We rent cleaning machines to warehouses and supermarkets, where a new crew every week knocks them about.
We need an autonomous twin-disc floor scrubber that washes and dries in one pass, and that staff can lead by hand to teach it a route.

1. Volume: 800 a year.
2. Factory cost of €15,000 at most, and €300,000 at most for all tooling.
3. A 650 mm scrub path, using the 330 mm click-on disc brushes that we stock, pressed down with at least 450 N.
4. Six hours on a charge, and a full recharge within 8 hours from any 100 to 240 V socket.
5. 95 L of clean water, and room to take all of it back dirty.
6. It passes a 950 mm doorway and turns round in a 1,600 mm aisle. In working trim it is at most 1,350 mm long and 1,300 mm high, and it weighs at most 300 kg with empty tanks.
7. It travels at 1 m/s or more, and climbs a 6% ramp with both tanks full.
8. It survives a 1,000 N push on the bumper and 250 N on the handle.
9. Brushes change without tools, and rubber blades with one hand key.
10. It charges at our docks. These touch two flat contacts, each 150 x 31 mm, centred 186 and 240 mm above the floor, and seat a 38 x 10 mm locating finger, its corners rounded by 3 mm, midway between them.
11. It works unattended among people, sees objects 250 mm high on all sides, and meets IEC 63327.
12. It lives with detergent and wet floors.
13. The maker is a sheet-metal and welding shop with lathes and mills. It buys in its plastic mouldings, and has one hoist and two fitters for each machine.

**Design reasoning**

**What the water and the knocks ask for**

The machine weighs 264 kg empty. A crew may refill before draining, so the worst case is both tanks full: 264 + 190 = 454 kg. The caster contacts lie 757 mm ahead of the drive axle. The water's centre is about 140 mm ahead of the axle, which puts 81% of its weight there. With the empty weight split evenly, a drive wheel carries (0.81 x 1,860 + 1,295) / 2 = 1.4 kN.

**Where water, wheels and squeegee go**

| Choice | Option | Result |
|---|---|---|
| Tanks | Side by side | As 95 L changes tanks, about 0.5 kN moves from one side's wheels to the other's |
| | End to end | 930 N x 318 / 757 = 390 N moves between the axles |
| | **Dirty tank nested in the clean one** | The load stays near the same place |
| Drive | One driven, steered front wheel | It gets a fifth of the water's weight, and needs a steering axis |
| | **Two driven rear wheels, front casters** | Most of the weight gives grip; it turns about its axle |
| Squeegee | Behind the wheels | The drive wheels run on wet floor |
| | **Between discs and wheels** | They run on dried floor |
| Large body parts | Injection moulded | We estimate that one shroud mould would take most of the tooling money |
| | **Rotomoulded** | Cheap moulds, and hollow tanks in one piece |

The batteries are two packs over the brushes. The 101 mm between them lets the deck's actuator stand upright in the middle.

**Scrubbing 650 mm with 330 mm brushes**

The discs stand side by side on 330 mm centres and span 660 mm. Their tips only just meet, so a clean middle depends on the bristles splaying under load.

Four equal parallel links keep the deck level. From a position 14 mm off the floor, the actuator lifts it 50 mm and lowers it 26 mm, which covers the landing and 12 mm of bristle splay and wear. Sprung side blades keep the water in.

**Drying behind a deck that sinks**

If the squeegee were fixed to the deck, brush wear would change the bend of its blades. It therefore floats on four links, rolls on a bolt and runs on two castors that set the bend at 4 mm. It swings 10 degrees each way on a kingpin. Two wing knobs hold it in open slots, so it can pull off if a tip catches.

**Axes and what drives them**

| Axis | Needs | Has |
|---|---|---|
| Drive wheel, 160 mm | 454 x 9.81 x (6% ramp + 2% rolling) x 0.08 / 2 = 14.3 Nm | 18 Nm rated, 42 Nm peak |
| Disc | 225 N x 0.35 friction x 0.137 m = 10.8 Nm | 14 Nm rated |
| Deck lift | About 500 N for an estimated 50 kg | 1,500 N, self-locking screw |
| Handle lock | 250 N at the grip's far corner: 250 x 307 / 20 = 3.8 kN | 8 mm pin: 76 MPa in shear, 160 MPa on the 3 mm column, which yields at 235 MPa |

The wheel's load lies 81 mm from the inner bearing, and the bearings are 28 mm apart. The outer one therefore takes 1.4 x 81 / 28 = 4.1 kN, against the 6.55 kN static rating of a 6204. A sideways skid at a friction of 0.8 adds 1.4 x 0.8 x 80 / 28 = 3.2 kN and takes it past that rating, so the short distance between the bearings is a weak spot. Before release they must be set further apart, or larger ones fitted.

**A frame from flat plate**

The side plates are 6 mm steel. At its weakest section, a notch over the deck, a plate is 63 mm deep. With half the full weight spread evenly, the stress is 2,227 N x 757 / 8 / (6 x 63² / 6) = 53 MPa, without help from the floor plate.

**Materials and processes at 800 a year**

| Pieces | Material and process | What it asks of the shape |
|---|---|---|
| Shroud, tanks, lid, demister | HDPE, rotomoulded, 5 to 7 mm walls | Large radii; openings routed; threaded inserts set hot |
| Pipes welded into the tanks | HDPE pipe, sawn | Same plastic as the tanks, so they weld in |
| Front panel, side housings, console, grip | PC-ABS, injection moulded | Draft, 2.5 to 3 mm walls |
| Rear corner covers | ABS sheet, bent hot | One plain bend, no mould |
| Frame, deck, bumper, links | S235, laser cut, some bent, powder coated | Flat plates and simple bends, welded |
| Squeegee body, clamping bands | Stainless 304, laser cut and rolled | Plain curves |
| Axles, kingpin, sleeves | Stainless 303, turned | Round, with few cross features |
| Drive housings, brush hubs | Aluminium, turned | Holes on circles |
| Blades | Polyurethane rubber, die cut | Flat, bent round their carriers |
| Dock contacts | Copper, laser cut | Countersunk screws |

The recovery tank has ribs 18 mm deep and a folded floor, because the fan can pull 12 kPa. An overflow pipe holds the clean water below every threaded insert in its tank.

**Bought parts and the stop circuit**

We buy motors, actuator, casters, brushes, vacuum fan, pump, batteries, charger, drivers, computer and sensors. Two floor scanners sit at opposite corners, behind steel guards. A 3D lidar and a camera look ahead, and a depth camera looks out of each flank. Either stop button opens two channels, the contactor's coil and the drivers' enable lines, and the wheel brakes fall in.

**Cables and hoses**

Power runs from the batteries through a 125 A fuse and the contactor to four branch fuses. Motor cables drop through a slot in the floor plate, and the brush cables' bends give slack for the lift. Dirty water rises through a 38 mm hose at the tail. The drain hose parks with its cap above the water.

**Building and servicing it**

1. Weld and coat the frame, then fit drives, casters and links.
2. Build the deck and squeegee on a bench, and pin them to the links and actuator.
3. Fit bumper, batteries and electronics.
4. Lower the joined tanks in with the hoist.
5. Add covers, lid, handle and console.
6. Slide the shroud on from the front. Four screws from below hold it, so the electronics are quick to reach.

The handle folds back before the lid opens. The machine is then about 1,470 mm long.

**Check against the brief**

| Need | Verdict |
|---|---|
| Cost, tooling | Not costed. Rotomoulded bodies, flat steel plate and bent corner covers serve it. Quotes and the two fitters' hours must still be added up against €15,000 and €300,000 |
| 650 mm path | Met on span, 660 mm; the middle strip is to be tested |
| Drying, teaching | To be tested. The 828 mm rear blade spans the path, and a hold-to-run paddle drives the machine by hand; the software that learns the route isn't in the model |
| 450 N on the brushes | Met by actuator and motors at the friction assumed; to be tested |
| Six hours | Missed with 450 N on the brushes. Met only in the quiet mode, with no reserve: 2 x 25.6 V x 90 Ah / 770 W = 6.0 h with the fan turned down and light brush pressure. About 4.4 h with the fan at full speed, and less with 450 N on the brushes. Before release the battery packs must grow to at least 4,608 Wh x 6 / 4.4 = 6,280 Wh, plus six hours of what 450 N adds to the brushes' measured draw; their room under the shelf, mass, cost and charging time have to be worked out |
| Recharge | To be checked with the larger packs. The charger takes 100 to 240 V. The 90 Ah packs take about 5 h: 4,608 Wh at 29 V x 35 A. In 8 h the charger gives at most 29 x 35 x 8 = 8,120 Wh, and packs above that need a stronger one |
| 95 L | Missed slightly: an estimated 93 L to the overflow, to be measured. The overflow pipe must be lengthened until the tank holds 95 L; the lowest insert is about 70 mm above its mouth, which leaves room. The dirty tank takes 95 L up to its full probe by the drawing, with nothing to spare, so it must be measured too |
| Doorway | Met: 835 mm wide, 873 mm swept by the swinging squeegee |
| Length, height | Met: about 1,220 and 1,170 mm |
| Mass | Open until the larger packs are chosen. It is 264 kg with the 90 Ah packs, which weigh 42 kg; at the same weight per Wh, 6,280 Wh adds 42 x (6,280 / 4,608 - 1) = 15 kg, and the brushes' share comes on top |
| Aisle | Met: 963 mm from axle to nose + 437 mm to the swung squeegee tip = 1,400 mm |
| Speed, ramp | Met: 143 rpm gives 1.2 m/s; the ramp's torque is as above, with the deck raised |
| Bumper | To be tested, above all on its lower lip and wings |
| Handle | Met at the lock, which is on one side only; the plastic grip is to be tested |
| Brushes, blades | Met: magnets hold the brushes; blades need one hex key |
| Dock | Met for the contacts, at 186 and 240 mm. The 40 x 12 mm pocket leaves the finger 1 mm on each side, without a lead-in; whether frame tolerance, tyre squash and steering stay within that has to be worked out, or the pocket's mouth flared |
| Seeing all round, standard | To be tested. The scanners look about 184 mm above the floor, so lower things on the floor are left to the cameras and lidar. The scanners chosen have no stated safety rating: what the standard asks of stopping for people has to be worked out, and rated ones bought if these fall short |
| Detergent | To be tested; coated steel relies on its coating at chips |

The lid passes the shroud by an estimated 4 mm as it opens, so the two mouldings need checking together.

The larger battery packs, the longer overflow pipe and the change to the wheel bearings are not in the model yet: it still has the 90 Ah packs, 6204 bearings 28 mm apart and the pipe that stops the water at an estimated 93 L.

design.py (build123d, millimetres) builds the pieces and their assembly, and ends with product, the parts list, where each made piece names the folder of its shop programs. Its other words: bodies: what moves as one, the first standing still; joins: how the copies of a body hold; joints: a tree, each at 0 in the pose drawn; stops: copies that meet at the end of a range; loops: pins that close a linkage; rolls: how it runs on the floor; springs: their two ends; cables: drawn only; order: each copy with the way it comes from, and how far; show: about six seconds of the product at work; along: threaded on before the wire is fixed; slings: cloth or cord fast to two bodies; carries: the load of its use; yearly: how many are made in a year; spec: the ratings, loads, sizes and flows of such a product; drives: what moves each axis; tolerances: datums, sizes and fits that matter, by piece. Part 1 of 5:

FILE: design.py
"""Autonomous twin-disc floor scrubber, 650 mm path, with two 330 mm brushes that meet. +x is the machine's left, +y runs rearward from the nose, z is up."""
import math
from collections import defaultdict
from contextlib import contextmanager
from functools import cache

from build123d import *


SIDES = (1, -1)  # left, right
CUT, KEEP = Mode.SUBTRACT, Mode.INTERSECT
X, Y, Z = Vector(1, 0, 0), Vector(0, 1, 0), Vector(0, 0, 1)
INSERT = {4: 5.6, 5: 6.4, 6: 8}  # holes for closed-end brass inserts; their knurl is 0.7 larger, and melts into the wall
CLEAR = {3: 3.4, 4: 4.5, 5: 5.5, 6: 6.6, 8: 9, 10: 11}  # ISO 273 medium; tapped holes are drawn at the thread's size
PANEL_HOLE, PANEL_KEYWAY, CONTACT_BLOCK = 22.5, (3.2, 24.1), (30, 40, 44)  # 22 mm panel devices, IEC 60947-5-1; the block's depth is from the panel's face

# ---- Body
BODY_Z, BAND_Z = 287, 414  # lower edge of the body, crease over the band at the seam; it falls forward by RAKE
SHROUD_END, TANK_FRONT, TANK_BACK = 508, 513, 1150
SHROUD_WALL, TANK_WALL, TUB_WALL, LID_WALL = 6, 7, 6, 5
EDGE_R, ROOT_R = 5, 4  # mouldings: edges are rounded by the wall and EDGE_R, roots by ROOT_R
TANK_TOP, RAKE = 946, 3.2  # the tank's top at its front; it rises rearward by this angle
LID_GAP, LID_RECESS = 23, 18
LID_FRONT = TANK_FRONT + 5  # its lower edge comes forward as it opens on the raked hinge, and must pass the shroud
RIB_DEEP, RIB_SLOPE, TUB_RIBS, LID_RIBS = 18, 27, (520, 630, 810), (683, 805, 927)  # ribs against the fan's 12 kPa
# Half plans (x, y) from the nose rearward, by height
BAND_PLAN = [(0, 2), (100, 9), (200, 33), (263, 58), (300, 83), (320, 128), (335, 230), (349, 360), (362, 540)]
NOSE_ROWS = {
    BAND_Z: BAND_PLAN,
    440: [(0, 20), (95, 27), (190, 49), (248, 73), (282, 97), (301, 138), (318, 233), (335, 360), (351, 540)],
    475: [(0, 33), (92, 39), (183, 59), (237, 83), (269, 108), (288, 148), (306, 236), (325, 360), (342, 540)],
    520: [(0, 38), (90, 43), (180, 60), (234, 84), (265, 112), (286, 155), (306, 238), (324, 360), (341, 540)],
    600: [(0, 40), (90, 45), (180, 61), (232, 83), (264, 112), (291, 157), (324, 240), (346, 360), (359, 540)],
    750: [(0, 48), (88, 52), (175, 68), (224, 88), (256, 116), (286, 160), (326, 243), (362, 360), (385, 540)],
    890: [(0, 57), (85, 62), (167, 76), (213, 96), (245, 123), (274, 165), (318, 248), (362, 362), (395, 540)],
    965: [(0, 65), (81, 70), (158, 86), (201, 106), (232, 132), (262, 174), (308, 256), (356, 368), (395, 540)],
    1008: [(0, 86), (75, 91), (145, 107), (185, 127), (215, 152), (247, 193), (294, 272), (345, 380), (388, 540)],
    1040: [(0, 140), (66, 144), (128, 158), (165, 175), (195, 198), (228, 234), (276, 302), (327, 398), (372, 545)],
    1075: [(0, 235), (58, 238), (112, 249), (146, 263), (175, 282), (207, 312), (253, 365), (302, 442), (350, 560)],
    1115: [(0, 360), (50, 362), (96, 370), (127, 381), (154, 396), (185, 419), (228, 458), (274, 515), (322, 600)]}
# Half arches (x, z) from the ridge down, by y: the flanks and the roof
ARCH_ROWS = {
    -20: [(0, 1006), (75, 1002), (140, 988), (170, 968), (190, 940), (205, 900), (222, 830), (243, 700), (260, 565), (285, 480), (335, 400), (410, 270)],
    170: [(0, 1049), (95, 1045), (180, 1030), (222, 1007), (245, 975), (261, 925), (276, 843), (290, 700), (299, 565), (312, 480), (352, 400), (420, 270)],
    350: [(0, 1080), (110, 1076), (210, 1062), (262, 1036), (290, 1000), (306, 945), (318, 843), (325, 700), (329, 565), (338, 480), (372, 400), (430, 270)],
    530: [(0, 1098), (120, 1094), (235, 1080), (294, 1052), (322, 1014), (336, 955), (345, 843), (348, 700), (347, 565), (355, 480), (385, 400), (440, 270)]}
LID_ROWS = {
    490: [(0, 1098), (120, 1094), (233, 1080), (292, 1052), (318, 1017), (331, 968), (338, 900)],
    700: [(0, 1107), (120, 1102), (228, 1085), (287, 1057), (316, 1025), (332, 979), (340, 900)],
    900: [(0, 1102), (115, 1097), (220, 1081), (277, 1057), (305, 1030), (323, 990), (334, 900)],
    1030: [(0, 1084), (110, 1080), (208, 1068), (263, 1050), (290, 1027), (306, 993), (322, 900)],
    1100: [(0, 1056), (105, 1053), (198, 1044), (248, 1030), (273, 1012), (289, 985), (307, 900)],
    1140: [(0, 1008), (100, 1006), (187, 1000), (233, 990), (257, 977), (271, 958), (288, 895)],
    1160: [(0, 950), (96, 949), (178, 945), (221, 938), (243, 929), (256, 917), (272, 880)]}
# The tank's flank (x, y) from the front round the rear corner, by height
TANK_ROWS = {
    270: [(358, 480), (360, 650), (356, 820), (346, 970), (334, 1060), (318, 1112), (285, 1145), (230, 1170)],
    430: [(361, 480), (364, 650), (361, 820), (352, 970), (341, 1065), (327, 1118), (294, 1149), (238, 1172)],
    580: [(348, 480), (352, 650), (351, 820), (345, 970), (336, 1066), (324, 1120), (293, 1150), (238, 1172)],
    720: [(346, 480), (346, 650), (339, 820), (331, 970), (325, 1065), (314, 1118), (285, 1149), (232, 1172)],
    860: [(342, 480), (340, 650), (332, 820), (325, 970), (319, 1065), (308, 1118), (279, 1149), (226, 1172)],
    1000: [(333, 480), (332, 650), (325, 820), (318, 970), (312, 1065), (301, 1118), (272, 1149), (220, 1172)]}
# The scoop in each flank, which the side camera looks along: its x at SCOOP_Y, by height
SCOOP_Y = (480, 600, 720, 800, 870, 930, 972, 1005, 1045, 1085)
SCOOP_ROWS = {
    390: (376, 388, 398, 404, 408, 412, 416, 420, 428, 440),
    430: (352, 358, 365, 369, 372, 375, 379, 385, 398, 418),
    470: (342, 338, 337, 336, 335, 337, 341, 349, 370, 400),
    520: (340, 333, 326, 320, 313, 309, 310, 320, 348, 386),
    580: (353, 350, 344, 331, 311, 294, 290, 303, 337, 378),
    650: (376, 376, 367, 341, 312, 286, 274, 288, 327, 372),
    740: (400, 398, 374, 334, 300, 274, 261, 277, 317, 365),
    830: (424, 420, 392, 352, 320, 296, 284, 296, 330, 375),
    920: (450, 448, 436, 410, 390, 374, 366, 370, 386, 415)}
LIP_Y, NOTCH = (775, 935), (235, 1010, 374)  # the lid's finger lip; the tank's notch over the rear scanner
SHROUD_FLOOR = [(292, 560), (292, 170, 30), (240, 84, 60), (0, 26, 500), (-240, 84, 60), (-292, 170, 30), (-292, 560)]  # routed openings
SHROUD_BACK = [(292, 240), (292, 1030, 90), (-292, 1030, 90), (-292, 240)]
SHROUD_BOLTS = [(310, 290), (318, 450)]
CHANNEL_HALF, CHANNEL_Y, CHANNEL_Z, BEACON_Y, STOP_Y, TOP_SCREWS = 62, 282, 1058, 424, 326, [(44, 304), (44, 375), (44, 480)]
DEVICE_ROOM, TOP_GAP = 54, 2  # under the top plate, for a contact block; its gasket as it is squeezed
# Front panel: a rounded trapezium on a leaning cylinder; v runs up its face
PANEL_Z, PANEL_HALF, PANEL_R = (497, 968), (190, 158), 62  # half widths at its foot and head
PANEL_CURVE, PANEL_LEAN, PANEL_Y, PANEL_DEPTH, PANEL_WALL = 900, 3.3, 42, 15, 3
DISH, DISH_DEPTH = [(155, 185, 48), (138, 442, 42), (-138, 442, 42), (-155, 185, 48)], 7
LIDAR_V, CAMERA_V, SENSOR_WINDOW = 286, 384, ((-55, 55), (225, 420))
LIDAR_D, CAMERA_D, SENSOR_PLAY = 80, 35, 6  # the sensors stand on the frame and the panel on the shroud: foam rings close the play
PANEL_SCREWS = [(70, 24), (70, 160), (70, 456)]  # from behind
# Side housings: their face leans in toward the top and the rear
HOUSING_Y, HOUSING_Z, HOUSING_X, HOUSING_LEAN = (792, 1054), 710, 339, 0.045
HOUSING_SCREWS, CORNER_SCREWS = [(805, 936), (1040, 952)], [(1070, 945), (1070, 742)]
CORNER_R, COVER_GAP = 66, 2  # the covers stand off the tank, and the cameras' flat cables run behind them
POCKET_X, POCKET, CAMERA_WAY = 242, ((816, 1040), (775, 895)), (1170, 800)  # room for each camera; its cable's way into the column
VALLEY, POCKET_ROOF, EYE, EYE_FACES = (272, 972), 882, (307, 1000, 836), (0.66, -0.68, -0.32)  # the camera's recess, window and line of sight
EYE_SLANT, STRAP_Z, STRAP_HALF = 18, 848, 68
# Recovery tank and plumbing
TUB_HALF, TUB_Y, TUB_R, HEAD_LAP, HEAD_HIGH = 228, (570, 1040), 44, 26, 30
TUB_FULL, SOLUTION_FULL = 880, 670
KEEL_Z, KEEL_FALL, FLOOR_FOLD, FLOOR_SLOPES = 335, 2, 120, (10, 38)  # the tub's floor is folded like a hull against the vacuum, and falls to the drain
LEG_X, LEG_Y, LEG_D, LEG_WALL = 45, (700, 910), 50, 4.6  # PE pipe, SDR 11: they stand the full tank on the floor plate
GASKET_SEAT, GASKET_SEAT_R, MOUTH_GAP = 6, 6, 5  # the lid's recess, from the head's edge, and its rim's radius; the solution tank's mouth, from the well
# The gasket (out from the head's edge, down from the lid): the lid's weight bends the lip by 5 mm and rests on the bead, so the lip still seals where the head lies low
GASKET = [(3, 0), (6.8, -3.5), (7.2, -7), (4.8, -7), (3.5, -2.5), (-26.5, -2.5), (-12.5, -14.8), (-13.7, -16), (-29.3, -2.5), (-33, -2.5), (-33.5, -11), (-37.5, -11), (-38, -2.5), (-42, -2.5), (-42, 0)]
MOUTH_HALF, MOUTH_Y = 196, (592, 1018)
PIPE_D, PIPE_WALL, PIPE_R, PORT_Z = 38, 1.5, 57, 725  # for 38 mm vacuum hose
PORT_D, PORT_WALL, PORT_SEAL = 63, 8.6, 55  # PE pipe, SDR 7.4, welded through the walls of both tanks; the length of the seal in it
PORT_THREAD, CUFF, CLAMP_WIDE = (47.8, 2.309, 24), (46, 28, 88), 12  # G1 1/2, ISO 228; a hose's cuff: across, and its ends from the elbow's corner
AIR_X, DRAIN, SPOUT_Z, ELBOW_Y = 130, (0, 383), 925, 1179
HAND_HOLE, HAND_PLUG, CLEAN_OUT = (100, 125, 20), (110, 4, 16), (85, 480)  # clear, outside, deep; thread, pitch, thick; its place behind the rear cover
PROBE, PROBE_D, PROBE_HOLE = (-22, TUB_FULL), 14, 20  # tells the controller that the recovery tank is full
HOLSTER, HOLSTER_SCREWS, HOSE_END = (244, 1178, 783), [(1180, 774), (1194, 774)], (42, 750, 990)  # the drain hose parks with its cap over the tank's top
MAINS_BOX, MAINS_GLAND, MAINS_WAY = ((-72, 620), (60, 80, 44), (0, 48)), (-16, 26, 20), (-88, 268)  # the gland: from the box's middle, from its back, long
INLET_HOLE, INLET_FLANGE, INLET_SCREWS = 24, (26, 31, 2.5), [(-9.5, 12), (9.5, -12)]  # D-size panel cut-out
LEAD_WAYS = [((-158, -103), (252, 274)), ((142, 158), (258, 274))]  # the other leads come into the column here, over its lower edge
FILL, OUTLET, GAUGE, LEVEL = (-296, 620), (-190, 800), [(-205, 325), (-205, 690)], (0, 330)
NECK_LONG, OVERFLOW, TANK_DRAIN, TANK_DRAIN_HOLE = 30, (255, 640), (185, 1090), 32
TANK_BOLTS, COLUMN_BOLTS, TANK_BOSSES, BOSS_D = [(235, 915)], [(110, 935)], [(0, 560), (0, 1090)], 40
BASKET_Y, BASKET_DEEP, BASKET_WALL = (705, 855), 150, 2.5
HINGE_X, HINGE_UP, HINGE_Y, HINGE_SEAT, LID_OPEN = 326, 14, (735, 935), 308, 100
HINGE_SCREWS, LEAF_SCREW_UP, LEAF_SLOT = (785, 835, 885), 14, 3  # the leaf's slots let the lid bed on its gasket before the screws are tightened
STAY_X, STAY_Y, STAY_WIDE, STAY_T = (-60, -100), 1088, 20, 1.5  # the lid's webbing stay: its screws on the lid and on the tank

# ---- Frame
PLATE, SHEET, FRAME_HALF = 6, 3, 290
UNDER = BODY_Z - PLATE
FRONT_Y, CROSS_Y, TAIL_Y, CASTER_Z, CASTER_TOP = 160, (892, 1024), 1144, 128, 136
WALL_Y, WALL_T, WALL_HALF, WALL_TOP, WALL_R = 488, 5, 286, 1024, 84  # bulkhead behind the batteries; a lip seal joins it to the shroud
COOLER, COOLER_SIZE, COOLER_PITCH, VENTS = (90, 902), (80, 25), 71.5, [(70, 150), (170, 250)]  # a fan blows the bay's air down behind the bulkhead and out through the floor
HOOD_HALF, HOOD_DEEP, HOOD_Z, HOOD_T = 70, 14, (838, 947, 957, 975), 1.5  # over the fan's hole: skirt's foot, eave, root, top
DATA_WAY, EXHAUST_WAY, SENSOR_WAY = (-262, 450), (256, 225), 16  # holes in the floor plate; the size of those in the bulkhead
APRON_Z, APRON_END = 228, {1: 550, -1: 688}
MAST_Y, MAST_HALF, MAST_TOP, SHELF_Z = 118, 45, 925, 580
SHELF_BOLTS, MAST_BOLTS, MAST_FOOT_BOLTS = [(232, 552), (22, 552)], [(22, 552)], [(53, 122)]
COLUMN_HALF, COLUMN_BACK, COLUMN_Z, COVER_SCREWS = 175, 1203, (245, 990), [(1185, 340), (1185, 700)]
BUMPER = [(-366, 198), (-347, 96, 80), (0, -30, 660), (347, 96, 80), (366, 198)]
BUMPER_Z, BUMPER_SCREW_Z, BUMPER_SCREWS = (60, 140), 75, (72, 282, 308, 420, 444)  # along it from the middle
BUMPER_BOLTS, BRISTLE_FLARE, TUFT_PITCH = [(48, 85), (128, 85)], 13, 7
BUMPER_T, BUMPER_RIB, BUMPER_ENDS = 4, 30, [(270, 186)]  # its shelf and rib, and the bolts that hold its ends
NOSE_GUSSET = (58, 6, 18)  # behind each of the bumper's bolts: long, and high at its front and its back
POST_BOLTS, BOND_BOLT, GUARD_BOLTS = [(220, 196), (220, 160)], (-176, 222), [(965, 208), (1010, 208)]
FRONT_TIE, REAR_TIE, GUARD_R = (178, 157), (-249, 157), 43  # bolts that hold the guards' far ends
DOCK_Z, CONTACT, CONTACT_PITCH, CONTACT_SCREW, DOCK_BOLT, DOCK_T = 213, (150, 31, 5), 54, 64, 38, 15
TERMINAL = (12, 16, 12, 6.5)  # brass post behind each contact screw: shank, shoulder, its length, bore
POST_SEAT, POST_STAND_OUT = 13, 0.2  # the carrier is spot-faced to this thickness, and the post's shank is so much longer
SCANNERS, SCAN_Z, GUARD_Z = [(288, 121, 45), (-283, 1094, 225)], (170, 198), (145, 222)  # x, y, heading
SCANNER_COVER, SCANNER_COVER_SCREWS = [(-238, 1150), (-326, 1150, 80), (-344, 1012)], [(1049, 358), (1026, 302)]
SCANNER_COVER_Z, SCANNER_TAPER = 234, (34, 50)  # its lower edge; its front corner is cut back so far and so high
VALVE_GUARD = [(850, 258), (925, 258)]

# ---- Travel
AXLE_Y, WHEEL_R, RIM_R, WHEEL_X = 961, 80, 56, (298, 350)
HUB_WIDE, HUB_DISH, JOURNAL, AXLE_END, KEY = 50, 12, 20, 18, (6, 25)  # key DIN 6885 A 6 x 6 x 25
HOUSING_D, HOUSING_LONG, SPIGOT_D, BEARING, DRIVE_PCD = 100, 52, 56, (20, 47, 14), 76  # bearings 6204
AXLE_X, AXLE_KEYS = (200, 236, 250, 264, 297, 335), (216, 317)  # its shoulders; the middles of its key seats
SEAL, SPACER_BORE = (28, 40, 7), JOURNAL + 0.1  # it runs on the spacer that the wheel is clamped against
CASTER, CASTER_BOLTS, CASTER_R, TRAIL = (175, 172), (40, 30), 50, 32

# ---- Deck
DECK_GAP, DECK_LIFT, DECK_SINK, DECK_Z, DECK_R = 14, 50, 12, 84, 166  # drawn raised by DECK_GAP; it sinks as the bristles splay and wear
DISC, DISC_R, BRUSH_TOP, HUB_D, PILOT_D, PIN_R = (165, 440), 165, 66, 110, 60, 42  # the brushes' tips meet, and mesh as they splay
MOTOR_BOLT, NOZZLE_Y = 45, 358
LINK_FROM, LINK_RUN, LINK_RISE, LINK_T, LINK_X = (300, 192), (205, -62), 62, 8, (274.5, 60)  # side links, then the upper ones
PIVOT_D, BUSH_D, SLEEVE, SPACER = 12, 14, 10, 20
RAM_Y, RAM_Z, RAM_EYE = 440, (116, 470), 20
RAIL_X, BLADE_PIVOT, BLADE_FLOAT, SPRING, SPRING_Z = 304, (650, 118), 2, (335, 305), (72, 120)
CARRIER = [(364, 285), (364, 590, 250), (364 - 98 * math.sin(math.radians(38)), 590 + 98 * math.cos(math.radians(38)))]
CARRIER_Z, BLADE_Z, BLADE_T, BAND_T, BAND_WIDE = (34, 100), (DECK_GAP, 100), 4, 1.5, 22
BLADE_START, BLADE_SCREWS, FOOT_BOLTS = 38, (102, 235, 362), (41, 55)  # along the carrier; heights
BAND_TAB = (80, 26, 11)  # along the carrier, long, deep

# ---- Squeegee: it swings on a kingpin, floats on four links, rolls on a bolt, and runs on two castors that set the blades' bend
SWING_Y, SWING_STOP, SWING, SWING_PIN, KINGPIN = 585, 60, 10, 10, (20, 23, 30, 1.5)  # the kingpin's bushes: bore, outside, flange and its thickness
SWING_BLOCK, FLOAT_BAR = ((512, 617), 80), 40
FLOAT_Y, FLOAT_Z, FLOAT_STOP, ROLL_Z, ROLL_HALF, LINK_WIDE = 548, (114, 160), 57, 135, 16, 30
PITCH_SET, JACK_LONG, WASHER_T = 4, 30, 1.6  # two jack screws move the roll block's upper pivot so far each way in its slot, which sets the pitch by 5 degrees
GAUGE_WHEEL, GAUGE_R, GAUGE_TRAIL, BLADE_EDGE, BLADE_BEND = (170, 744), 25, 18, 1, 4
SQUEEGEE_TOP, SQUEEGEE_RAIL, SQUEEGEE_BAND_Z, SQUEEGEE_BAND, SQUEEGEE_T = 87.5, 24, 49, 42, 4
REAR_BOW, FRONT_BOW = (861, 683, 33), (821, 921, 20)  # y in the middle, radius, end angle
RAIL_HALF, BAND_HALF, BLADE_HALF = 392, 378, {"Rear": 414, "Front": 417}  # the rails meet, and beyond them the soft blades
TIP_NOTCH = (20, 26)  # in each end of a blade: deep, high
SQUEEGEE_SCREWS, PORT_Y, KNOBS = {"Rear": (70, 220, 348), "Front": (70, 220, 368)}, 841, [(200, 815)]
PULL, PULL_LONG = (-362, 753), 63  # the T-handle stays outside the side plate at full swing, however its thread seats

# ---- Handle and console
HANDLE, HANDLE_X, HANDLE_DOWN, LOCK_R, LOCK_PULL, LOCK_HOLE = (1178, 885), 194, 90, 20, 8, 8.5
KNUCKLE, KNUCKLE_SCREWS, TUBE_D, TUBE_WALL, TUBE_R, TUBE_FOOT, TUBE_END = (34, 36, 135), (55, 77, 99), 25, 4, 45, 40, 1046
GRIP_Z, GRIP_HALF, GRIP_Y, GRIP_HIGH, GRIP_WALL = 1127, 216, (1012, 1198), 17, 2.5
GRIP_POSTS, GRIP_TUBE_SCREWS, GRIP_NOTCHES = [(40, 1030), (105, 1029), (168, 1032), (40, 1178), (140, 1178)], (1056, 1122), ((72, 137), (1062, 1094, 1126))
ROCKER_Y, ROCKER_Z, ROCKER_SCREWS, PADDLE_POSTS, PADDLE_TILT = 1148, 8, [(9, 0)], [(23, 0)], 4  # the paddle rocks on a sprung throttle unit
LEAD_OUT, LEAD_HOLE = 1015, 8  # where its lead leaves the right tube
CONSOLE = [(1153, 762), (1196, 766), (1196, 828), (1203, 846), (1179, 986), (1153, 989)]
CONSOLE_HALF, WELL_FLOOR, CONSOLE_SCREWS, CONSOLE_KEYS, SCREEN = 156, 3.5, [(136, 790), (136, 962)], [(55, 796), (-55, 796)], (170, 100)

# ---- Electrics and pumps: middle, size, and the screws' pitch
BATTERY, BATTERY_SIZE, BATTERY_BOLTS = (138, 331), (175, 262, 240), (68, 144)
MINUS_BAR, EARTH, SADDLES = ((140, 212), (90, 30, 30), (52, 0)), (-228, 860), [(middle, (106, 20, 41), (63, 0)) for middle in ((0, 604), (-50, 830))]
CHARGER = ((-130, 270), (200, 150, 70), (108, 55))
FUSE, CONTACTOR, BRANCHES = ((-98, 397), (50, 60, 34), (0, 38)), ((-156, 397), (50, 56, 66), (0, 38)), ((-214, 397), (50, 70, 40), (0, 43))
DRIVERS, COMPUTER = [((x, 645), (90, 84, 40), (52, 30)) for x in (-192, -68)], ((-135, 765), (180, 120, 55), (98, 45))
PUMP, VALVE, JUNCTION = ((-175, 961), (130, 64, 62), (40, 40)), ((170, 800), (40, 56, 56), (28, 0)), ((-222, 728), (80, 60, 38), (48, 0))
BOARD, BOARD_SIZE, BOARD_HOLES, STANDOFF = (-125, 895), (160, 100, 1.6), [(u, v) for u in (-74, 74) for v in (-44, 44)], 12
SOCKETS = {**{name: (u, -38) for name, u in (("supply", -60), ("coil", -47), ("computer", -32), ("drivers", -16), ("rail", 4), ("actuator", 22), ("trunk", 50))},
           **{name: (u, 38) for name, u in (("battery", -53), ("charger", -35), ("stop", -2), ("beacon", 14), ("vacuum", 29), ("cooler", 42), ("levels", 58))}}  # on the board
DEMISTER, DEMISTER_WALL, DEMISTER_SCREWS = ((10, 250), (249, WALL_Y), (SHELF_Z, 852)), 6, [(60, 800), (200, 800)]  # 13 L
DEMISTER_R, DEMISTER_FALL, DEMISTER_DRAIN, BOOT_HOLE, BOOT_LONG, MESH = 20, 3, (215, 13), 70, 54, (64, 66)  # its floor falls forward, to the drain
COCK, COCK_HOSE = ((245, 1085), (30, 44, 34), (0, 32)), (245, 282, 256, 20)  # the cock that empties it; its hose's way: x, y through the floor, z under it, holes
FAN, FAN_BOLT_R, FAN_INLET, FAN_GAP = (130, 360), 81, 50, 2


# ---------------------------------------------------------------- Sketching and shaping helpers
def sin(a):
    return math.sin(math.radians(a))


def cos(a):
    return math.cos(math.radians(a))


def tan(a):
    return math.tan(math.radians(a))


def ring(r, n, start=0):
    """n points evenly round a circle."""
    return [(r * cos(start + 360 * k / n), r * sin(start + 360 * k / n)) for k in range(n)]


def both(points):
    """The points and their mirror images across x = 0."""
    return [(s * p[0], *p[1:]) for s in SIDES for p in points]


def grid(us, vs):
    return [(u, v) for u in us for v in vs]


def at_x(x):
    return Plane.YZ.offset(x)


def at_y(y):
    """A sketch plane across the machine, with x and z as drawn; it faces forward."""
    return Plane.XZ.offset(-y)


def at_z(z):
    return Plane.XY.offset(z)


def trace(corners, closed=True):
    """Lines through (u, v) corners; a third number rounds that corner."""
    edges, n, ends = [], len(corners), []
    for k, c in enumerate(corners):
        p = Vector(c[0], c[1])
        if len(c) > 2 and c[2]:
            a, b = ((Vector(*corners[(k + i) % n][:2]) - p).normalized() for i in (-1, 1))
            half = a.get_angle(b) / 2
            ends.append((p + a * (c[2] / tan(half)), p + (a + b).normalized() * (c[2] / sin(half) - c[2]), p + b * (c[2] / tan(half))))
        else:
            ends.append((p,))
    for k, end in enumerate(ends):
        if len(end) == 3:
            edges.append(Edge.make_three_point_arc(*end))
        if (closed or k < n - 1) and (end[-1] - ends[(k + 1) % n][0]).length > 1e-4:
            edges.append(Edge.make_line(end[-1], ends[(k + 1) % n][0]))
    return Wire(edges)


def outline(corners, plane=Plane.XY):
    """A closed sketch through the corners, facing the way its plane does."""
    turning = sum(a[0] * b[1] - b[0] * a[1] for a, b in zip(corners, [*corners[1:], corners[0]]))
    return plane * Face(trace(list(corners) if turning > 0 else list(corners)[::-1]))


def oblong(u, v, r=0, plane=Plane.XY):
    """A rectangle between two pairs of bounds, with rounded corners."""
    return outline([(u[0], v[0], r), (u[1], v[0], r), (u[1], v[1], r), (u[0], v[1], r)], plane)


def span(half, middle=0):
    return middle - half, middle + half


def grown(bounds, by):
    return bounds[0] - by, bounds[1] + by


def shifted(corners, by, closed=False):
    """The same corners moved to the left of their run; the radii follow."""
    out, n = [], len(corners)
    for k, c in enumerate(corners):
        p = Vector(c[0], c[1])
        a = (p - Vector(*corners[k - 1][:2])).normalized() if k or closed else None
        b = (Vector(*corners[(k + 1) % n][:2]) - p).normalized() if k < n - 1 or closed else a
        a = b if a is None else a
        q = p + Z.cross(a + b) * (by / (1 + a.dot(b)))
        out.append((q.X, q.Y, max(c[2] - by * math.copysign(1, a.cross(b).Z), 0)) if len(c) > 2 and c[2] else (q.X, q.Y))
    return out


def strip(path, t, plane=Plane.XY, gap=0):
    """The section of a bent sheet whose one face follows the path, gap to its left; the sheet lies further left."""
    return outline(shifted(path, gap) + shifted(path, gap + t)[::-1], plane)


def block(x, y, z, r=0, mode=Mode.ADD):
    """A block between bounds, its upright edges rounded."""
    extrude(oblong(sorted(x), sorted(y), r, at_z(min(z))), abs(z[1] - z[0]), mode=mode)


def rod(d, start, way, length, mode=Mode.ADD):
    add(Solid.make_cylinder(d / 2, length, Plane(Vector(start), z_dir=way)), mode=mode)


def bore(d, points, plane=Plane.XY, reach=(-20, 20), mode=CUT):
    """Round holes, or with Mode.ADD posts, square to a plane."""
    add([Solid.make_cylinder(d / 2, reach[1] - reach[0], Plane(plane.from_local_coords((*p, reach[0])), z_dir=plane.z_dir)) for p in points], mode=mode)


def spin(section, mode=Mode.ADD):
    """Revolves (r, z) corners about z."""
    revolve(outline(section, Plane.XZ), Axis.Z, mode=mode)


def panel_holes(points, plane, reach):
    """Holes for 22 mm devices, each with the keyway that stops it turning."""
    bore(PANEL_HOLE, points, plane, reach)
    for u, v in points:
        extrude(oblong((u, u + PANEL_KEYWAY[1] - PANEL_HOLE / 2), span(PANEL_KEYWAY[0] / 2, v), 0, plane.offset(reach[0])), reach[1] - reach[0], mode=CUT)


def behind(plane, by=0):
    """All that lies behind a plane, after it has gone back by so much."""
    return Solid.make_box(4000, 4000, 2000, Plane(plane.from_local_coords((-2000, -2000, -2000 - by)), plane.x_dir, plane.z_dir))


def edges_on(body, *planes):
    return [edge for edge in body.edges() if any(all(abs(plane.to_local_coords(edge @ t).Z) < 1e-3 for t in (0, 0.4, 1)) for plane in planes)]


def rims(body, near=lambda p: True, least=3):
    """The creases of more than so many degrees whose middles pass a test."""
    faces = defaultdict(list)
    for face in body.faces():
        for edge in face.edges():
            faces[edge].append(face)
    return ShapeList(edge for edge, pair in faces.items() if len(pair) == 2 and near(p := edge @ 0.5) and pair[0].normal_at(p).get_angle(pair[1].normal_at(p)) > least)


def eased(solid, r):
    return solid.fillet(r, solid.edges())


def flared(corners, plane, levels):
    """A ruled body through a counter-clockwise outline; levels are (height over the plane, growth)."""
    return Solid.make_loft([outline(shifted(corners, -out, True), plane.offset(up)).outer_wire() for up, out in levels], ruled=True)


def box_corners(u, v, r):
    return [(u[1], v[0], r), (u[1], v[1], r), (u[0], v[1], r), (u[0], v[0], r)]


def dimple(corners, floor, slope, inset, deep=60):
    """A recess in a moulding, as it shows at an inset under the face."""
    recess = flared(corners, floor, [(up, inset / sin(slope) + up / tan(slope)) for up in (-inset, deep)])
    return recess.fillet(ROOT_R + inset, edges_on(recess, floor.offset(-inset)))


def mirrored(shape):
    return shape.mirror(Plane.YZ)


def fair(points, knots):
    """The natural cubic spline through the points, as a function."""
    h = [b - a for a, b in zip(knots, knots[1:])]
    pivot, load, bend = [1.0], [Vector()], [Vector()] * len(points)
    for k in range(1, len(h)):
        lower = h[k - 1] / pivot[-1] * (k > 1)
        pivot.append(2 * (h[k - 1] + h[k]) - lower * h[k - 1])
        load.append(((points[k + 1] - points[k]) / h[k] - (points[k] - points[k - 1]) / h[k - 1]) * 6 - load[-1] * lower)
    for k in range(len(h) - 1, 0, -1):
        bend[k] = (load[k] - bend[k + 1] * h[k]) / pivot[k]

    def point(s):
        k = min(max(sum(knot <= s for knot in knots) - 1, 0), len(h) - 1)
        b = (s - knots[k]) / h[k]
        a = 1 - b
        return points[k] * a + points[k + 1] * b + (bend[k] * (a ** 3 - a) + bend[k + 1] * (b ** 3 - b)) * (h[k] ** 2 / 6)
    return point


def sections(rows, inset, count):
    """Evenly spaced sections of the fair surface through rows of points, inset square to it."""
    def knots(lines):
        steps = [sum((line[k + 1] - line[k]).length for line in lines) for k in range(len(lines[0]) - 1)]
        return [sum(steps[:k]) / sum(steps) for k in range(len(steps) + 1)]
    columns = list(zip(*rows))
    along, across, out = knots(columns), knots(rows), []
    rails = [fair(column, along) for column in columns]
    for i in range(count[0]):
        here, ahead = (fair([rail(i / (count[0] - 1) + d) for rail in rails], across) for d in (0, 1e-4))
        spots = [j / (count[1] - 1) for j in range(count[1])]
        out.append([here(s) + (ahead(s) - here(s)).cross(here(s + 1e-4) - here(s)).normalized() * inset for s in spots])
    return out


def level(points, axis):
    """An end section pressed flat across the loft's axis."""
    middle = sum(p.dot(axis) for p in points) / len(points)
    return [p + axis * (middle - p.dot(axis)) for p in points]


def lofted(rows, axis, close):
    """A solid through sections of points; close gives the corners that shut each section."""
    wires = []
    for row in [level(rows[0], axis), *rows[1:-1], level(rows[-1], axis)]:
        corners = [row[-1], *close(row), row[0]]
        wires.append(Wire([Edge.make_spline(row, parameters=list(range(len(row)))), *(Edge.make_line(a, b) for a, b in zip(corners, corners[1:]))]))
    return Solid.make_loft(wires)


def whole(half):
    """A half row and its mirror image, from right to left."""
    return [(-u, v) for u, v in half[:0:-1]] + list(half)


def arched(table, inset, count):
    rows = sections([[Vector(x, y, z) for x, z in whole(half)] for y, half in table.items()], inset, count)
    return lofted(rows, Y, lambda row: [row[-1] - Z * 40, row[0] - Z * 40])


# ---------------------------------------------------------------- The skin: each body at an inset under its outer face
TOP = Plane((0, TANK_FRONT, TANK_TOP), X, (0, -sin(RAKE), cos(RAKE)))  # the tank's top
WAIST = Plane((0, HOUSING_Y[0], HOUSING_Z), X, TOP.z_dir)  # the housings' lower edge
FLANK = Plane((HOUSING_X, HOUSING_Y[0], HOUSING_Z), (-HOUSING_LEAN, 1, 0), (1, HOUSING_LEAN, HOUSING_LEAN))
FACE = Plane((0, PANEL_Y, PANEL_Z[0]), X, (0, -cos(PANEL_LEAN), sin(PANEL_LEAN)))  # touches the front panel
CORNER = Plane((HOUSING_X - HOUSING_LEAN * (TANK_BACK - HOUSING_Y[0]), TANK_BACK, HOUSING_Z), (1, 0, HOUSING_LEAN), (-HOUSING_LEAN, 0, 1))
CORNER_PATH = [(HOUSING_LEAN * 440, -440), (0, 0, CORNER_R), (-440, 0)]
KEEL = Plane((0, TUB_Y[1], KEEL_Z), X, (0, -cos(KEEL_FALL), sin(KEEL_FALL)))  # across the tub's floor


def top_z(y, up=0):
    return TANK_TOP + (y - TANK_FRONT) * tan(RAKE) + up / cos(RAKE)


def along_top(ys):
    return [y - TANK_FRONT for y in ys]


def flank_x(y, z):
    return HOUSING_X - HOUSING_LEAN * (y - HOUSING_Y[0] + z - HOUSING_Z)


def panel_shape(out=0):
    """The panel's outline in the plane FACE, grown by out."""
    high = PANEL_Z[1] - PANEL_Z[0]
    return shifted([(PANEL_HALF[0], 0, PANEL_R), (PANEL_HALF[1], high, PANEL_R), (-PANEL_HALF[1], high, PANEL_R), (-PANEL_HALF[0], 0, PANEL_R)], -out, True)


def drum(under, plane=Plane.XY):
    """The cylinder that lies so far under the panel's face."""
    return Solid.make_cylinder(PANEL_CURVE - under, 800, Plane(plane.from_local_coords((0, -150, -PANEL_CURVE)), X, plane.y_dir))


def sag(x, under):
    """How far that cylinder lies behind the plane FACE at x."""
    return PANEL_CURVE - math.sqrt((PANEL_CURVE - under) ** 2 - x * x)


def panel_recess(inset):
    """The panel's seat with its bevelled rim, which follows the curve of the nose."""
    def bevel(p, out):
        return Vector(p.X, p.Y, out - 3 - sag(p.X, PANEL_DEPTH))

    def under(edge, t, out):
        along, across = edge % t, (edge % t).cross(Z)
        here = bevel(p := edge @ t + across * out, out)
        return here + (bevel(p + along, out) - here).cross(bevel(p + across, out + 1) - here).normalized() * inset

    def spot(edge, t, z):
        low, high = under(edge, t, -8), under(edge, t, 45)
        return low + (high - low) * ((z - low.Z) / (high.Z - low.Z))
    rings = [Wire([Edge.make_spline([spot(edge, k / 6, z) for k in range(7)], parameters=list(range(7))) for edge in trace(panel_shape()).edges()]) for z in (-48, 30)]
    recess = Solid.make_loft(rings, ruled=True).cut(drum(PANEL_DEPTH + inset)).solid()
    return FACE.location * recess.fillet(ROOT_R + inset, recess.faces().filter_by(GeomType.CYLINDER)[0].edges())


def beacon_channel(inset):
    return dimple(box_corners(span(CHANNEL_HALF), (CHANNEL_Y, 600), 24), at_z(CHANNEL_Z), 55, inset)


@cache
def shroud_body(inset):
    def raked(y, z):
        return z - (SHROUD_END - y) * tan(RAKE) * min(max((560 - z) / 120, 0), 1)
    rows = sections([[Vector(x, y, raked(y, z)) for x, y in whole(half)] for z, half in NOSE_ROWS.items()], inset, (34, 49))
    band = sections([[Vector(x, y, z) for x, y in whole(BAND_PLAN)] for z in (BODY_Z, BAND_Z)], inset, (2, 49))[0]
    rows[0] = [Vector(p.X, p.Y, raked(p.Y, BAND_Z) - inset / 3) for p in band]  # the flare starts on the band's crease
    nose, r = lofted(rows, TOP.z_dir, lambda row: []), SHROUD_WALL + EDGE_R - inset
    with BuildPart() as body:
        add(nose)
        extrude(nose.faces().sort_by(Axis.Z)[0], 140, dir=-Z)
        add(behind(at_z(BODY_Z + inset)), mode=CUT)
        add(arched(ARCH_ROWS, inset, (10, 61)), mode=KEEP)
        add(behind(Plane((0, SHROUD_END, 0), X, Y), inset), mode=KEEP)
        fillet(rims(body, lambda p: abs(p.X) < 5 and abs(p.Z - BAND_Z) < 50), 20 - inset)
        add(beacon_channel(inset), mode=CUT)
        fillet(rims(body, lambda p: abs(p.X) < 110 and CHANNEL_Y - 30 < p.Y < SHROUD_END - 12 and p.Z > CHANNEL_Z - 12), r + 4)
        fillet(edges_on(body, at_z(BODY_Z + inset), at_y(SHROUD_END - inset)), r)
        add(panel_recess(inset), mode=CUT)
        fillet(rims(body, lambda p: p.Y < 110 and PANEL_Z[0] - 45 < p.Z < PANEL_Z[1] + 30, 20), r)
        add(dimple(box_corners(span(36), (100, 222), 12), at_z(CHANNEL_Z - 7), 25, inset), mode=CUT)  # finger recess
    return body.part


def cover_seat(inset):
    """The room of the left housing and corner cover: gentle ramps lead down to their seat on the tank."""
    under, back = PANEL_WALL + COVER_GAP + inset, inset / 5
    y, x = HOUSING_Y[0] - 1 - TANK_BACK - back, COLUMN_HALF + 6 - CORNER.origin.X - back
    first, bend, last = shifted([(-HOUSING_LEAN * y, y), CORNER_PATH[1], (x, 0)], under)
    core = outline([(first[0] + 24, first[1] - 60), first, bend, last, (last[0] - 60, last[1] + 30), (last[0] - 60, first[1] - 60)], CORNER.offset(-80))
    foot = Plane(CORNER.origin + Z * ((TANK_BACK - HOUSING_Y[0]) * tan(RAKE) - 1 - back), X, TOP.z_dir)
    ramp = [outline([*shifted(CORNER_PATH, under - out), (-440, -440)], foot.offset(up)).outer_wire() for up, out in ((-60, 26), (10, -4.5))]
    room = Solid.make_box(300, 500, 500, Plane((COLUMN_HALF - 30, HOUSING_Y[0] - 50, HOUSING_Z - 30)))
    return room.cut(Solid.extrude(core, CORNER.z_dir * 500), Solid.make_loft(ramp, ruled=True))


def tank_flank(inset):
    """The tank's left half with its scoop, the covers' seat and the camera's pocket."""
    rows = sections([[Vector(x, y, z) for x, y in row] for z, row in TANK_ROWS.items()], inset, (14, 36))
    flank = lofted(rows, Z, lambda row: [Vector(-50, row[-1].Y + 5, row[-1].Z), Vector(-50, row[0].Y, row[0].Z)])
    rows = sections([[Vector(x, y, z) for x, y in zip(row, SCOOP_Y)] for z, row in SCOOP_ROWS.items()], inset, (28, 41))
    scoop = lofted(rows, Z, lambda row: [Vector(520, row[-1].Y, row[-1].Z), Vector(520, row[0].Y, row[0].Z)])
    with BuildPart() as half:
        add(flank)
        add(scoop, mode=CUT)
        fillet(rims(half, lambda p: p.X > 200 and 490 < p.Y < 1100 and 400 < p.Z < 900, 8), 24 - inset)
        block((0, 450), (TANK_FRONT + inset, TANK_BACK - inset), (BODY_Z + inset, 1100), mode=KEEP)
        add(behind(TOP, inset), mode=KEEP)
        fillet(rims(half, lambda p: p.X > 200 and p.Y > 1130 and 400 < p.Z < 900, 8), 40 - inset)
        add(cover_seat(inset), mode=CUT)
        add(dimple(box_corners(*POCKET, 20), at_x(POCKET_X), 85, inset, 120), mode=CUT)
        rim = rims(half, lambda p: p.X > POCKET_X + 8 and HOUSING_Y[0] - 17 < p.Y < HOUSING_Y[1] + 20 and HOUSING_Z + 10 < p.Z < TANK_TOP - 10, 45)
        fillet(rim.sort_by_distance((HOUSING_X - 22, POCKET[0][1] + 4, POCKET[1][0] + 9)), TANK_WALL + EDGE_R - inset)
    return half.part


@cache
def tank_body(inset):
    flank, r = tank_flank(inset), TANK_WALL + EDGE_R - inset
    with BuildPart() as body:
        add([flank, mirrored(flank)])
        add(eased(Solid.make_box(200, 300, 200, Plane((inset - NOTCH[0] - 200, NOTCH[1] - inset, NOTCH[2] + inset - 200))), ROOT_R + inset), mode=CUT)  # over the rear scanner
        fillet(rims(body, lambda p: p.X < -200 and p.Y > NOTCH[1] - 20 and BODY_Z + inset + 1 < p.Z < NOTCH[2] + 20, 20), r + 3)
        fillet(edges_on(body, at_z(BODY_Z + inset), at_y(TANK_FRONT + inset), TOP.offset(-inset)), r)
    return body.part


def gasket_seat(inset):
    seat = flared(head_shape(GASKET_SEAT + inset), TOP.offset(LID_GAP), [(-10, 4), (LID_RECESS + inset, 0)])
    return seat.fillet(ROOT_R + inset, edges_on(seat, TOP.offset(LID_GAP + LID_RECESS + inset)))


def lid_ribs(inset):
    floor = Plane(TOP.offset(LID_GAP + LID_RECESS + RIB_DEEP).origin, X, -TOP.z_dir)
    return [dimple(box_corners(span(150), span(12, -v), 10), floor, RIB_SLOPE, inset, RIB_DEEP + 4) for v in along_top(LID_RIBS)]


@cache
def lid_body(inset):
    under, front, r = TOP.offset(LID_GAP), Plane((0, LID_FRONT, 0), X, Y), LID_WALL + EDGE_R - inset
    lip = outline(shifted([(-346, -20), (-280, -20), (-280, 54), (-346, 26)], inset, True), Plane(under.origin, X, -under.y_dir).offset(TANK_FRONT - LIP_Y[0] - inset))
    v0, v1 = grown(along_top(HINGE_Y), 4)
    with BuildPart() as body:
        add(arched(LID_ROWS, inset, (26, 41)))
        extrude(outline(shifted([(HINGE_SEAT + 40, v1 + 90), (HINGE_SEAT, v1, 20), (HINGE_SEAT, v0, 20), (HINGE_SEAT + 40, v0 - 90)], -inset, True), TOP.offset(-40)), 200, mode=CUT)  # the hinge's seat
        fillet(rims(body, lambda p: p.X > 250 and 600 < p.Y < 1050 and p.Z > 960), 20 - inset)
        add(eased(Solid.extrude(lip, under.y_dir * (LIP_Y[1] - LIP_Y[0] - 2 * inset)), r + 4))  # finger lip
        fillet(rims(body, lambda p: p.X < -250 and 700 < p.Y < 1000 and p.Z > 930), ROOT_R + inset)
        add([behind(under, -inset), behind(front, -inset)], mode=CUT)
        fillet(edges_on(body, under.offset(inset), front.offset(inset)), r)
        add(gasket_seat(inset), mode=CUT)
        fillet(rims(body, least=60), GASKET_SEAT_R - inset)
        add(lid_ribs(inset), mode=CUT)
    return body.part


def head_shape(out=0):
    """The recovery tank's head, in the plane TOP."""
    x, (v0, v1) = TUB_HALF + HEAD_LAP + out, grown(along_top(TUB_Y), HEAD_LAP + out)
    return [(x, v0, 70 + out), (x, v1, 70 + out), (-x, v1, 70 + out), (-x, v0, 70 + out)]


def tub_shape(out=0):
    return box_corners(span(TUB_HALF + out), grown(TUB_Y, out), TUB_R + out)


@cache
def tub_body(inset):
    run, fold = (RIB_DEEP + 4) / tan(RIB_SLOPE), FLOOR_FOLD * tan(FLOOR_SLOPES[0])
    half = [(FLOOR_FOLD, fold, 30), (FLOOR_FOLD + 180, fold + 180 * tan(FLOOR_SLOPES[1])), (FLOOR_FOLD + 180, 800)]
    floor = [(0, 0, 40), *half, *[(-u, *rest) for u, *rest in half[::-1]]]
    waists = [(4, 300), *[(out, z + up) for z in TUB_RIBS for out, up in ((4, -5 - run), (-RIB_DEEP, -5), (-RIB_DEEP, 5), (4, 5 + run))], (4, 1100)]
    head = Solid.extrude(outline(head_shape(-inset), TOP.offset(inset)), TOP.z_dir * (HEAD_HIGH - 2 * inset))
    with BuildPart() as body:
        extrude(outline(tub_shape(-inset), at_z(KEEL_Z - 20)), 750)
        extrude(outline(shifted(floor, inset, True), KEEL.offset(-60)), 700, mode=KEEP)
        fillet(rims(body, lambda p: p.Z < TUB_RIBS[0], 30), 14 - inset)
        add(flared(tub_shape(), Plane.XY, [(z, out) for out, z in shifted(waists, inset)]), mode=KEEP)
        add(behind(TOP, -HEAD_HIGH / 2), mode=KEEP)
        add(head.fillet(TUB_WALL + EDGE_R - inset, rims(head)))
        fillet(rims(body, least=60), ROOT_R + inset)
    return body.part


DEMISTER_FLOOR = Plane((0, DEMISTER[1][0] + DEMISTER_R, SHELF_Z), X, (0, -sin(DEMISTER_FALL), cos(DEMISTER_FALL)))


@cache
def demister_body(inset):
    x, y, z = (grown(bounds, -inset) for bounds in DEMISTER)
    with BuildPart() as body:
        block(x, y, (z[0] - 5, z[1]))
        add(behind(DEMISTER_FLOOR, -inset), mode=CUT)
        fillet(body.edges(), DEMISTER_R - inset)
    return body.part


# ---------------------------------------------------------------- Rotomoulded bodies
EYE_PLANE = Plane(EYE, Z.cross(Vector(*EYE_FACES)).rotate(Axis((0, 0, 0), EYE_FACES), EYE_SLANT), EYE_FACES)
STAY_SCREWS = grid(STAY_X, along_top([STAY_Y]))
EYE_FOOT = [(900, 800), (900, 850)]  # screws of the side camera's foot


def on_flank(y, z, side=1):
    """A point on a side housing's face, and the way that looks out of it."""
    return Vector(side * flank_x(y, z), y, z), Vector(side * FLANK.z_dir.X, FLANK.z_dir.Y, FLANK.z_dir.Z)


def strap_plane():
    """Touches the middle of the left corner cover: z looks out of it, y runs up."""
    arc = (CORNER * trace(CORNER_PATH, False)).edges().filter_by(GeomType.CIRCLE)[0]
    return Plane(arc @ 0.5 + CORNER.z_dir * (STRAP_Z - HOUSING_Z), arc % 0.5, (arc @ 0.5 - arc.arc_center).normalized())


def pierce(d, spots, depth, start=2):
    """Holes from outside: each spot is a point and the way that looks out."""
    add([Solid.make_cylinder(d / 2, depth + start, Plane(point + way * start, z_dir=-way)) for point, way in spots], mode=CUT)


def strap_screws():
    return [(strap_plane().from_local_coords((0, s * (STRAP_HALF - 9), 0)), strap_plane().z_dir) for s in SIDES]


def cover_screws(side):
    return [on_flank(*p, side) for p in HOUSING_SCREWS + CORNER_SCREWS]


def hinge_screws():
    return [(HINGE_X - 31, v) for v in along_top(HINGE_SCREWS)]

@cache
def make_shroud():
    with BuildPart() as shroud:
        add(shroud_body(0))
        add(shroud_body(SHROUD_WALL), mode=CUT)
        extrude(outline(SHROUD_FLOOR, at_z(BODY_Z - 5)), SHROUD_WALL + 7, mode=CUT)
        extrude(outline(SHROUD_BACK, at_y(SHROUD_END + 5)), SHROUD_WALL + 7, mode=CUT)
        extrude(oblong(*SENSOR_WINDOW, 20, FACE), -40, mode=CUT)
        bore(CLEAR[4], both(PANEL_SCREWS), FACE, (-35, 0))
        bore(INSERT[6], both(SHROUD_BOLTS), at_z(BODY_Z), (-2, 9))
        bore(DEVICE_ROOM, [(0, BEACON_Y), (0, STOP_Y)], at_z(CHANNEL_Z), (-10, 2))
        bore(INSERT[4], both(TOP_SCREWS), at_z(CHANNEL_Z), (-10, 2))
    return shroud.part


@cache
def make_solution_tank():
    with BuildPart() as tank:
        add(tank_body(0))
        add(tank_body(TANK_WALL), mode=CUT)
        with BuildPart(mode=Mode.PRIVATE) as mouth:
            extrude(outline(tub_shape(MOUTH_GAP), at_z(TANK_TOP - 20)), 80)
        add(mouth.part, mode=CUT)
        bore(LEG_D, [FILL], at_z(top_z(FILL[1])), (-12, 5))
        for d, at in ((24, OUTLET), (LEG_D, OVERFLOW), (TANK_DRAIN_HOLE, TANK_DRAIN)):
            bore(d, [at], at_z(BODY_Z), (-2, 10))
        bore(HAND_HOLE[1], [CLEAN_OUT], at_y(TANK_BACK), (-2, 10))
        for y, inward, ports, bolts, small in ((TANK_FRONT, (-10, 2), [(AIR_X, PORT_Z)], TANK_BOLTS, [LEVEL]), (TANK_BACK, (-2, 10), [(0, PORT_Z), DRAIN], COLUMN_BOLTS, GAUGE)):
            bore(PORT_D, ports, at_y(y), inward)
            bore(INSERT[6], both(bolts), at_y(y), inward)
            bore(14, small, at_y(y), inward)
        bore(PROBE_HOLE, [PROBE], at_y(TANK_FRONT), (-10, 2))
        bore(INSERT[5], [*hinge_screws(), STAY_SCREWS[1]], TOP, (-10, 2))
        bore(INSERT[5], both(CONSOLE_SCREWS), at_y(TANK_BACK), (-2, 9))
        pierce(INSERT[4], cover_screws(1) + cover_screws(-1) + strap_screws(), 15)
        pierce(INSERT[4], [(Vector(s * POCKET_X, *p), X * s) for p in EYE_FOOT for s in SIDES], 10)
    return tank.part


@cache
def make_recovery_tank():
    with BuildPart() as tub:
        add(tub_body(0))
        add(tub_body(TUB_WALL), mode=CUT)
        extrude(oblong(span(MOUTH_HALF), along_top(MOUTH_Y), 30, TOP.offset(HEAD_HIGH + 2)), -TUB_WALL - 4, mode=CUT)
        bore(PORT_D, [(AIR_X, PORT_Z)], at_y(TUB_Y[0]), (-8, 2))
        bore(PROBE_HOLE, [PROBE], at_y(TUB_Y[0]), (-8, 2))
        bore(PORT_D, [(0, PORT_Z), DRAIN], at_y(TUB_Y[1]), (-2, 8))
    return tub.part


FLOOR_RISE = Vector(tan(FLOOR_SLOPES[0]) / cos(KEEL_FALL), -tan(KEEL_FALL))  # of the tub's floor over the left legs
TUB_LEGS = [(LEG_X - (y - LEG_Y[0]) * FLOOR_RISE.Y / FLOOR_RISE.X, y) for y in LEG_Y]  # where it lies equally high
LEG_FOOT = BODY_Z + TANK_WALL + 0.1
LEG_LONG, LEG_MITRE = KEEL_Z + FLOOR_RISE.dot(Vector(LEG_X, LEG_Y[0] - TUB_Y[1])) - LEG_FOOT, math.degrees(math.atan(FLOOR_RISE.length))
NECK_TOP = round(top_z(FILL[1])) + 2


@cache
def make_tank_leg():
    with BuildPart() as leg:
        add(pipe([(0, 0), (0, LEG_LONG + 10)], LEG_D, LEG_WALL))
        add(behind(Plane((0, 0, LEG_LONG), Y, (-sin(LEG_MITRE), 0, cos(LEG_MITRE)))), mode=KEEP)
    return leg.part


@cache
def make_filler_neck():
    return pipe([(0, NECK_TOP - NECK_LONG), (0, NECK_TOP)], LEG_D, LEG_WALL)


@cache
def make_overflow_pipe():
    return pipe([(0, UNDER - PLATE), (0, SOLUTION_FULL)], LEG_D, LEG_WALL)


PORT_LONG, AIR_LONG = TANK_BACK - TUB_Y[1] + TUB_WALL + 1, TUB_Y[0] - TANK_FRONT + TUB_WALL + 1


@cache
def make_port_sleeve():  # dirty water crosses the solution tank inside it; its outer end is z = 0
    d, _, deep = PORT_THREAD
    with BuildPart() as sleeve:
        spin(box_corners((PORT_D / 2 - PORT_WALL, PORT_D / 2), (-PORT_LONG, 0), 0))
        rod(d, (0, 0, 0), -Z, deep, CUT)
    return sleeve.part


@cache
def make_air_sleeve():
    return pipe([(0, -AIR_LONG), (0, 0)], PORT_D, PORT_WALL)


def lid_screws():
    return [(TOP.from_local_coords((HINGE_SEAT, v, LID_GAP + LEAF_SCREW_UP)), X) for v in along_top(HINGE_SCREWS)]


@cache
def make_lid():
    with BuildPart() as lid:
        add(lid_body(0))
        add(lid_body(LID_WALL), mode=CUT)
        pierce(INSERT[5], lid_screws(), 8)
        bore(INSERT[5], STAY_SCREWS[:1], TOP.offset(LID_GAP), (-2, 8))
    return lid.part


@cache
def make_demister():
    with BuildPart() as chamber:
        add(demister_body(0))
        add(demister_body(DEMISTER_WALL), mode=CUT)
        bore(BOOT_HOLE, [(AIR_X, PORT_Z)], at_y(WALL_Y), (-2, 8))
        bore(HAND_HOLE[1], [(FAN[1], PORT_Z)], at_x(DEMISTER[0][1]), (-8, 2))
        bore(INSERT[6], DEMISTER_SCREWS, at_y(WALL_Y), (-2, 8))
        bore(14, [DEMISTER_DRAIN], DEMISTER_FLOOR, (-2, 8))
        top = Plane((*FAN, DEMISTER[2][1]))
        bore(FAN_INLET, [(0, 0)], top, (-8, 2))
        bore(INSERT[6], ring(FAN_BOLT_R, 3, 90), top, (-8, 2))
    return chamber.part


@cache
def make_lid_gasket():
    path = trace(head_shape())
    with BuildPart() as gasket:
        sweep(outline(GASKET, Plane(path @ 0, -Y, -X)), path)
    return gasket.part


@cache
def make_fan_gasket():  # foam, squeezed by a third down to the washers in its holes
    with BuildPart() as gasket:
        rod(2 * FAN_BOLT_R + 20, (0, 0, 0), Z, FAN_GAP * 1.5)
        bore(FAN_INLET + 4, [(0, 0)])
        bore(12.5, ring(FAN_BOLT_R, 3, 90))
    return gasket.part


@cache
def make_top_gasket():  # foam, squeezed by a third down to the washers in its holes
    with BuildPart() as gasket:
        extrude(top_plate_shape(), TOP_GAP * 1.5)
        bore(DEVICE_ROOM, [(0, BEACON_Y), (0, STOP_Y)])
        bore(7.5, both(TOP_SCREWS))
    return gasket.part


def pipe(corners, d, wall, plane=Plane.YZ):
    path = plane * trace(corners, False)
    with BuildPart() as tube:
        with BuildSketch(Plane(path @ 0, z_dir=path % 0)):
            Circle(d / 2)
            Circle(d / 2 - wall, mode=CUT)
        sweep(path=path)
    return tube.part


INLET_PATH = [(TANK_BACK - PORT_LONG + PORT_SEAL + 5, PORT_Z), (TUB_Y[1] - 72, PORT_Z, PIPE_R), (TUB_Y[1] - 72, SPOUT_Z, PIPE_R), (BASKET_Y[1] + 1, SPOUT_Z)]
AIR_PATH = [(WALL_Y - BOOT_LONG - 4, PORT_Z), (TUB_Y[0] + 72, PORT_Z, PIPE_R), (TUB_Y[0] + 72, SPOUT_Z)]
HANDLE_PATH = [(HANDLE[0], HANDLE[1] + TUBE_FOOT), (HANDLE[0], GRIP_Z, TUBE_R), (TUBE_END, GRIP_Z)]


@cache
def make_inlet_pipe():
    return pipe(INLET_PATH, PIPE_D, PIPE_WALL)


@cache
def make_air_pipe():
    return pipe(AIR_PATH, PIPE_D, PIPE_WALL)


# ---------------------------------------------------------------- Moulded covers; each *_form is the solid at an inset under the face
def cone(d0, d1, centre, z0, z1, plane=Plane.XY):
    return Solid.make_cone(d0 / 2, d1 / 2, z1 - z0, Plane(plane.from_local_coords((*centre, z0)), z_dir=plane.z_dir))


def panel_form(inset):
    with BuildPart() as form:
        add(flared(panel_shape(-inset), Plane.XY, [(-60, 1), (10, -2)]))
        add(drum(inset), mode=KEEP)
        fillet(form.faces().sort_by(Axis.Z)[-1].edges(), 7 - inset)
        add(flared(DISH, Plane.XY, [(-30, -34 + inset * 1.8), (2, 8 + inset * 1.8)]).cut(drum(DISH_DEPTH + inset)), mode=CUT)
        add(cone(130 - inset * 2.2, 114 - inset * 2.2, (0, LIDAR_V), -20, 3 - inset))
        add(cone(109 - inset * 2.2, 104 - inset * 2.2, (0, LIDAR_V), -2, 13 - inset))
        add(cone(68 - inset * 2.2, 58 - inset * 2.2, (0, CAMERA_V), -14, -2 - inset))
    return form.part


@cache
def make_front_panel():
    with BuildPart() as panel:
        add(panel_form(0))
        add(panel_form(PANEL_WALL), mode=CUT)
        add([cone(8.2, 8.8, p, -22, -sag(p[0], 1.5)) for p in both(PANEL_SCREWS)])
        add(drum(PANEL_DEPTH), mode=CUT)
        add([cone(3.4, 3.2, p, -22, -sag(p[0], 2.5)) for p in both(PANEL_SCREWS)], mode=CUT)
        bore(LIDAR_D + 2 * SENSOR_PLAY, [(0, LIDAR_V)], reach=(0, 20))
        bore(CAMERA_D + 2 * SENSOR_PLAY, [(0, CAMERA_V)], reach=(-8, 5))
    return panel.part


def housing_form(inset):
    """The left housing's face with the camera's recess: a valley that runs on into the tank's scoop, a roof and the window's facet."""
    edge = (HOUSING_Y[0] + 14, HOUSING_Y[1] - 6)
    front, rear = (Vector(flank_x(y, HOUSING_Z) - VALLEY[0], y - VALLEY[1]).normalized() for y in edge)
    walls = [Plane((*VALLEY, HOUSING_Z), z_dir=Z.cross(front) + Z * 0.03), Plane((*VALLEY, HOUSING_Z), z_dir=rear.cross(Z) + Z * 0.03), EYE_PLANE,
             Plane((HOUSING_X, HOUSING_Y[0], POCKET_ROOF), z_dir=(0.2, tan(RAKE), -1))]
    recess = Solid.make_box(200, 400, 400, Plane((220, 720, 600))).cut(*(behind(wall, inset) for wall in walls))
    return Solid.make_box(250, 400, 420, Plane((150, 720, 640))).intersect(behind(FLANK, inset)).solid().cut(recess)


def eye_window(wide):
    """The camera's slot, as it is cored from the side."""
    end = EYE_PLANE.from_local_coords((0, 32, -1.5))
    with BuildSketch(at_x(200), mode=Mode.PRIVATE) as slot:
        SlotCenterPoint((EYE[1] + 1, EYE[2] + 0.5), (end.Y, end.Z), wide)
    return Solid.extrude(slot.sketch.face(), X * 200)


@cache
def make_left_housing():
    front, rear = HOUSING_Y
    low = [HOUSING_Z + (y - front) * tan(RAKE) for y in HOUSING_Y]
    with BuildPart() as housing:
        add(housing_form(0))
        add(housing_form(PANEL_WALL), mode=CUT)
        extrude(outline([(front, low[0]), (rear, low[1]), (rear, top_z(rear) - 1), (front, top_z(front) - 1)], at_x(200)), 200, mode=KEEP)
        add(eye_window(20).intersect(behind(EYE_PLANE, -1.5)).solid().cut(behind(EYE_PLANE, 1)))  # the window's rim
        add(eye_window(15), mode=CUT)
        bore(CLEAR[4] + 0.3, HOUSING_SCREWS, at_x(320), (-20, 20))
    return housing.part


@cache
def make_right_housing():
    return mirrored(make_left_housing())


def corner_cover():
    with BuildPart() as cover:
        extrude(strip(CORNER_PATH, PANEL_WALL, CORNER.offset(-60)), 400)
        block((COLUMN_HALF + 8, 400), (HOUSING_Y[1] + 2, 1200), (600, 1100), mode=KEEP)
        add(behind(TOP, 1), mode=KEEP)
        add(behind(WAIST), mode=CUT)
        pierce(CLEAR[4], [on_flank(*p) for p in CORNER_SCREWS], 5)
    return cover.part


@cache
def make_left_corner():
    with BuildPart() as cover:
        add(corner_cover())
        pierce(CLEAR[4], strap_screws(), 5)
    return cover.part


@cache
def make_right_corner():
    return mirrored(corner_cover())
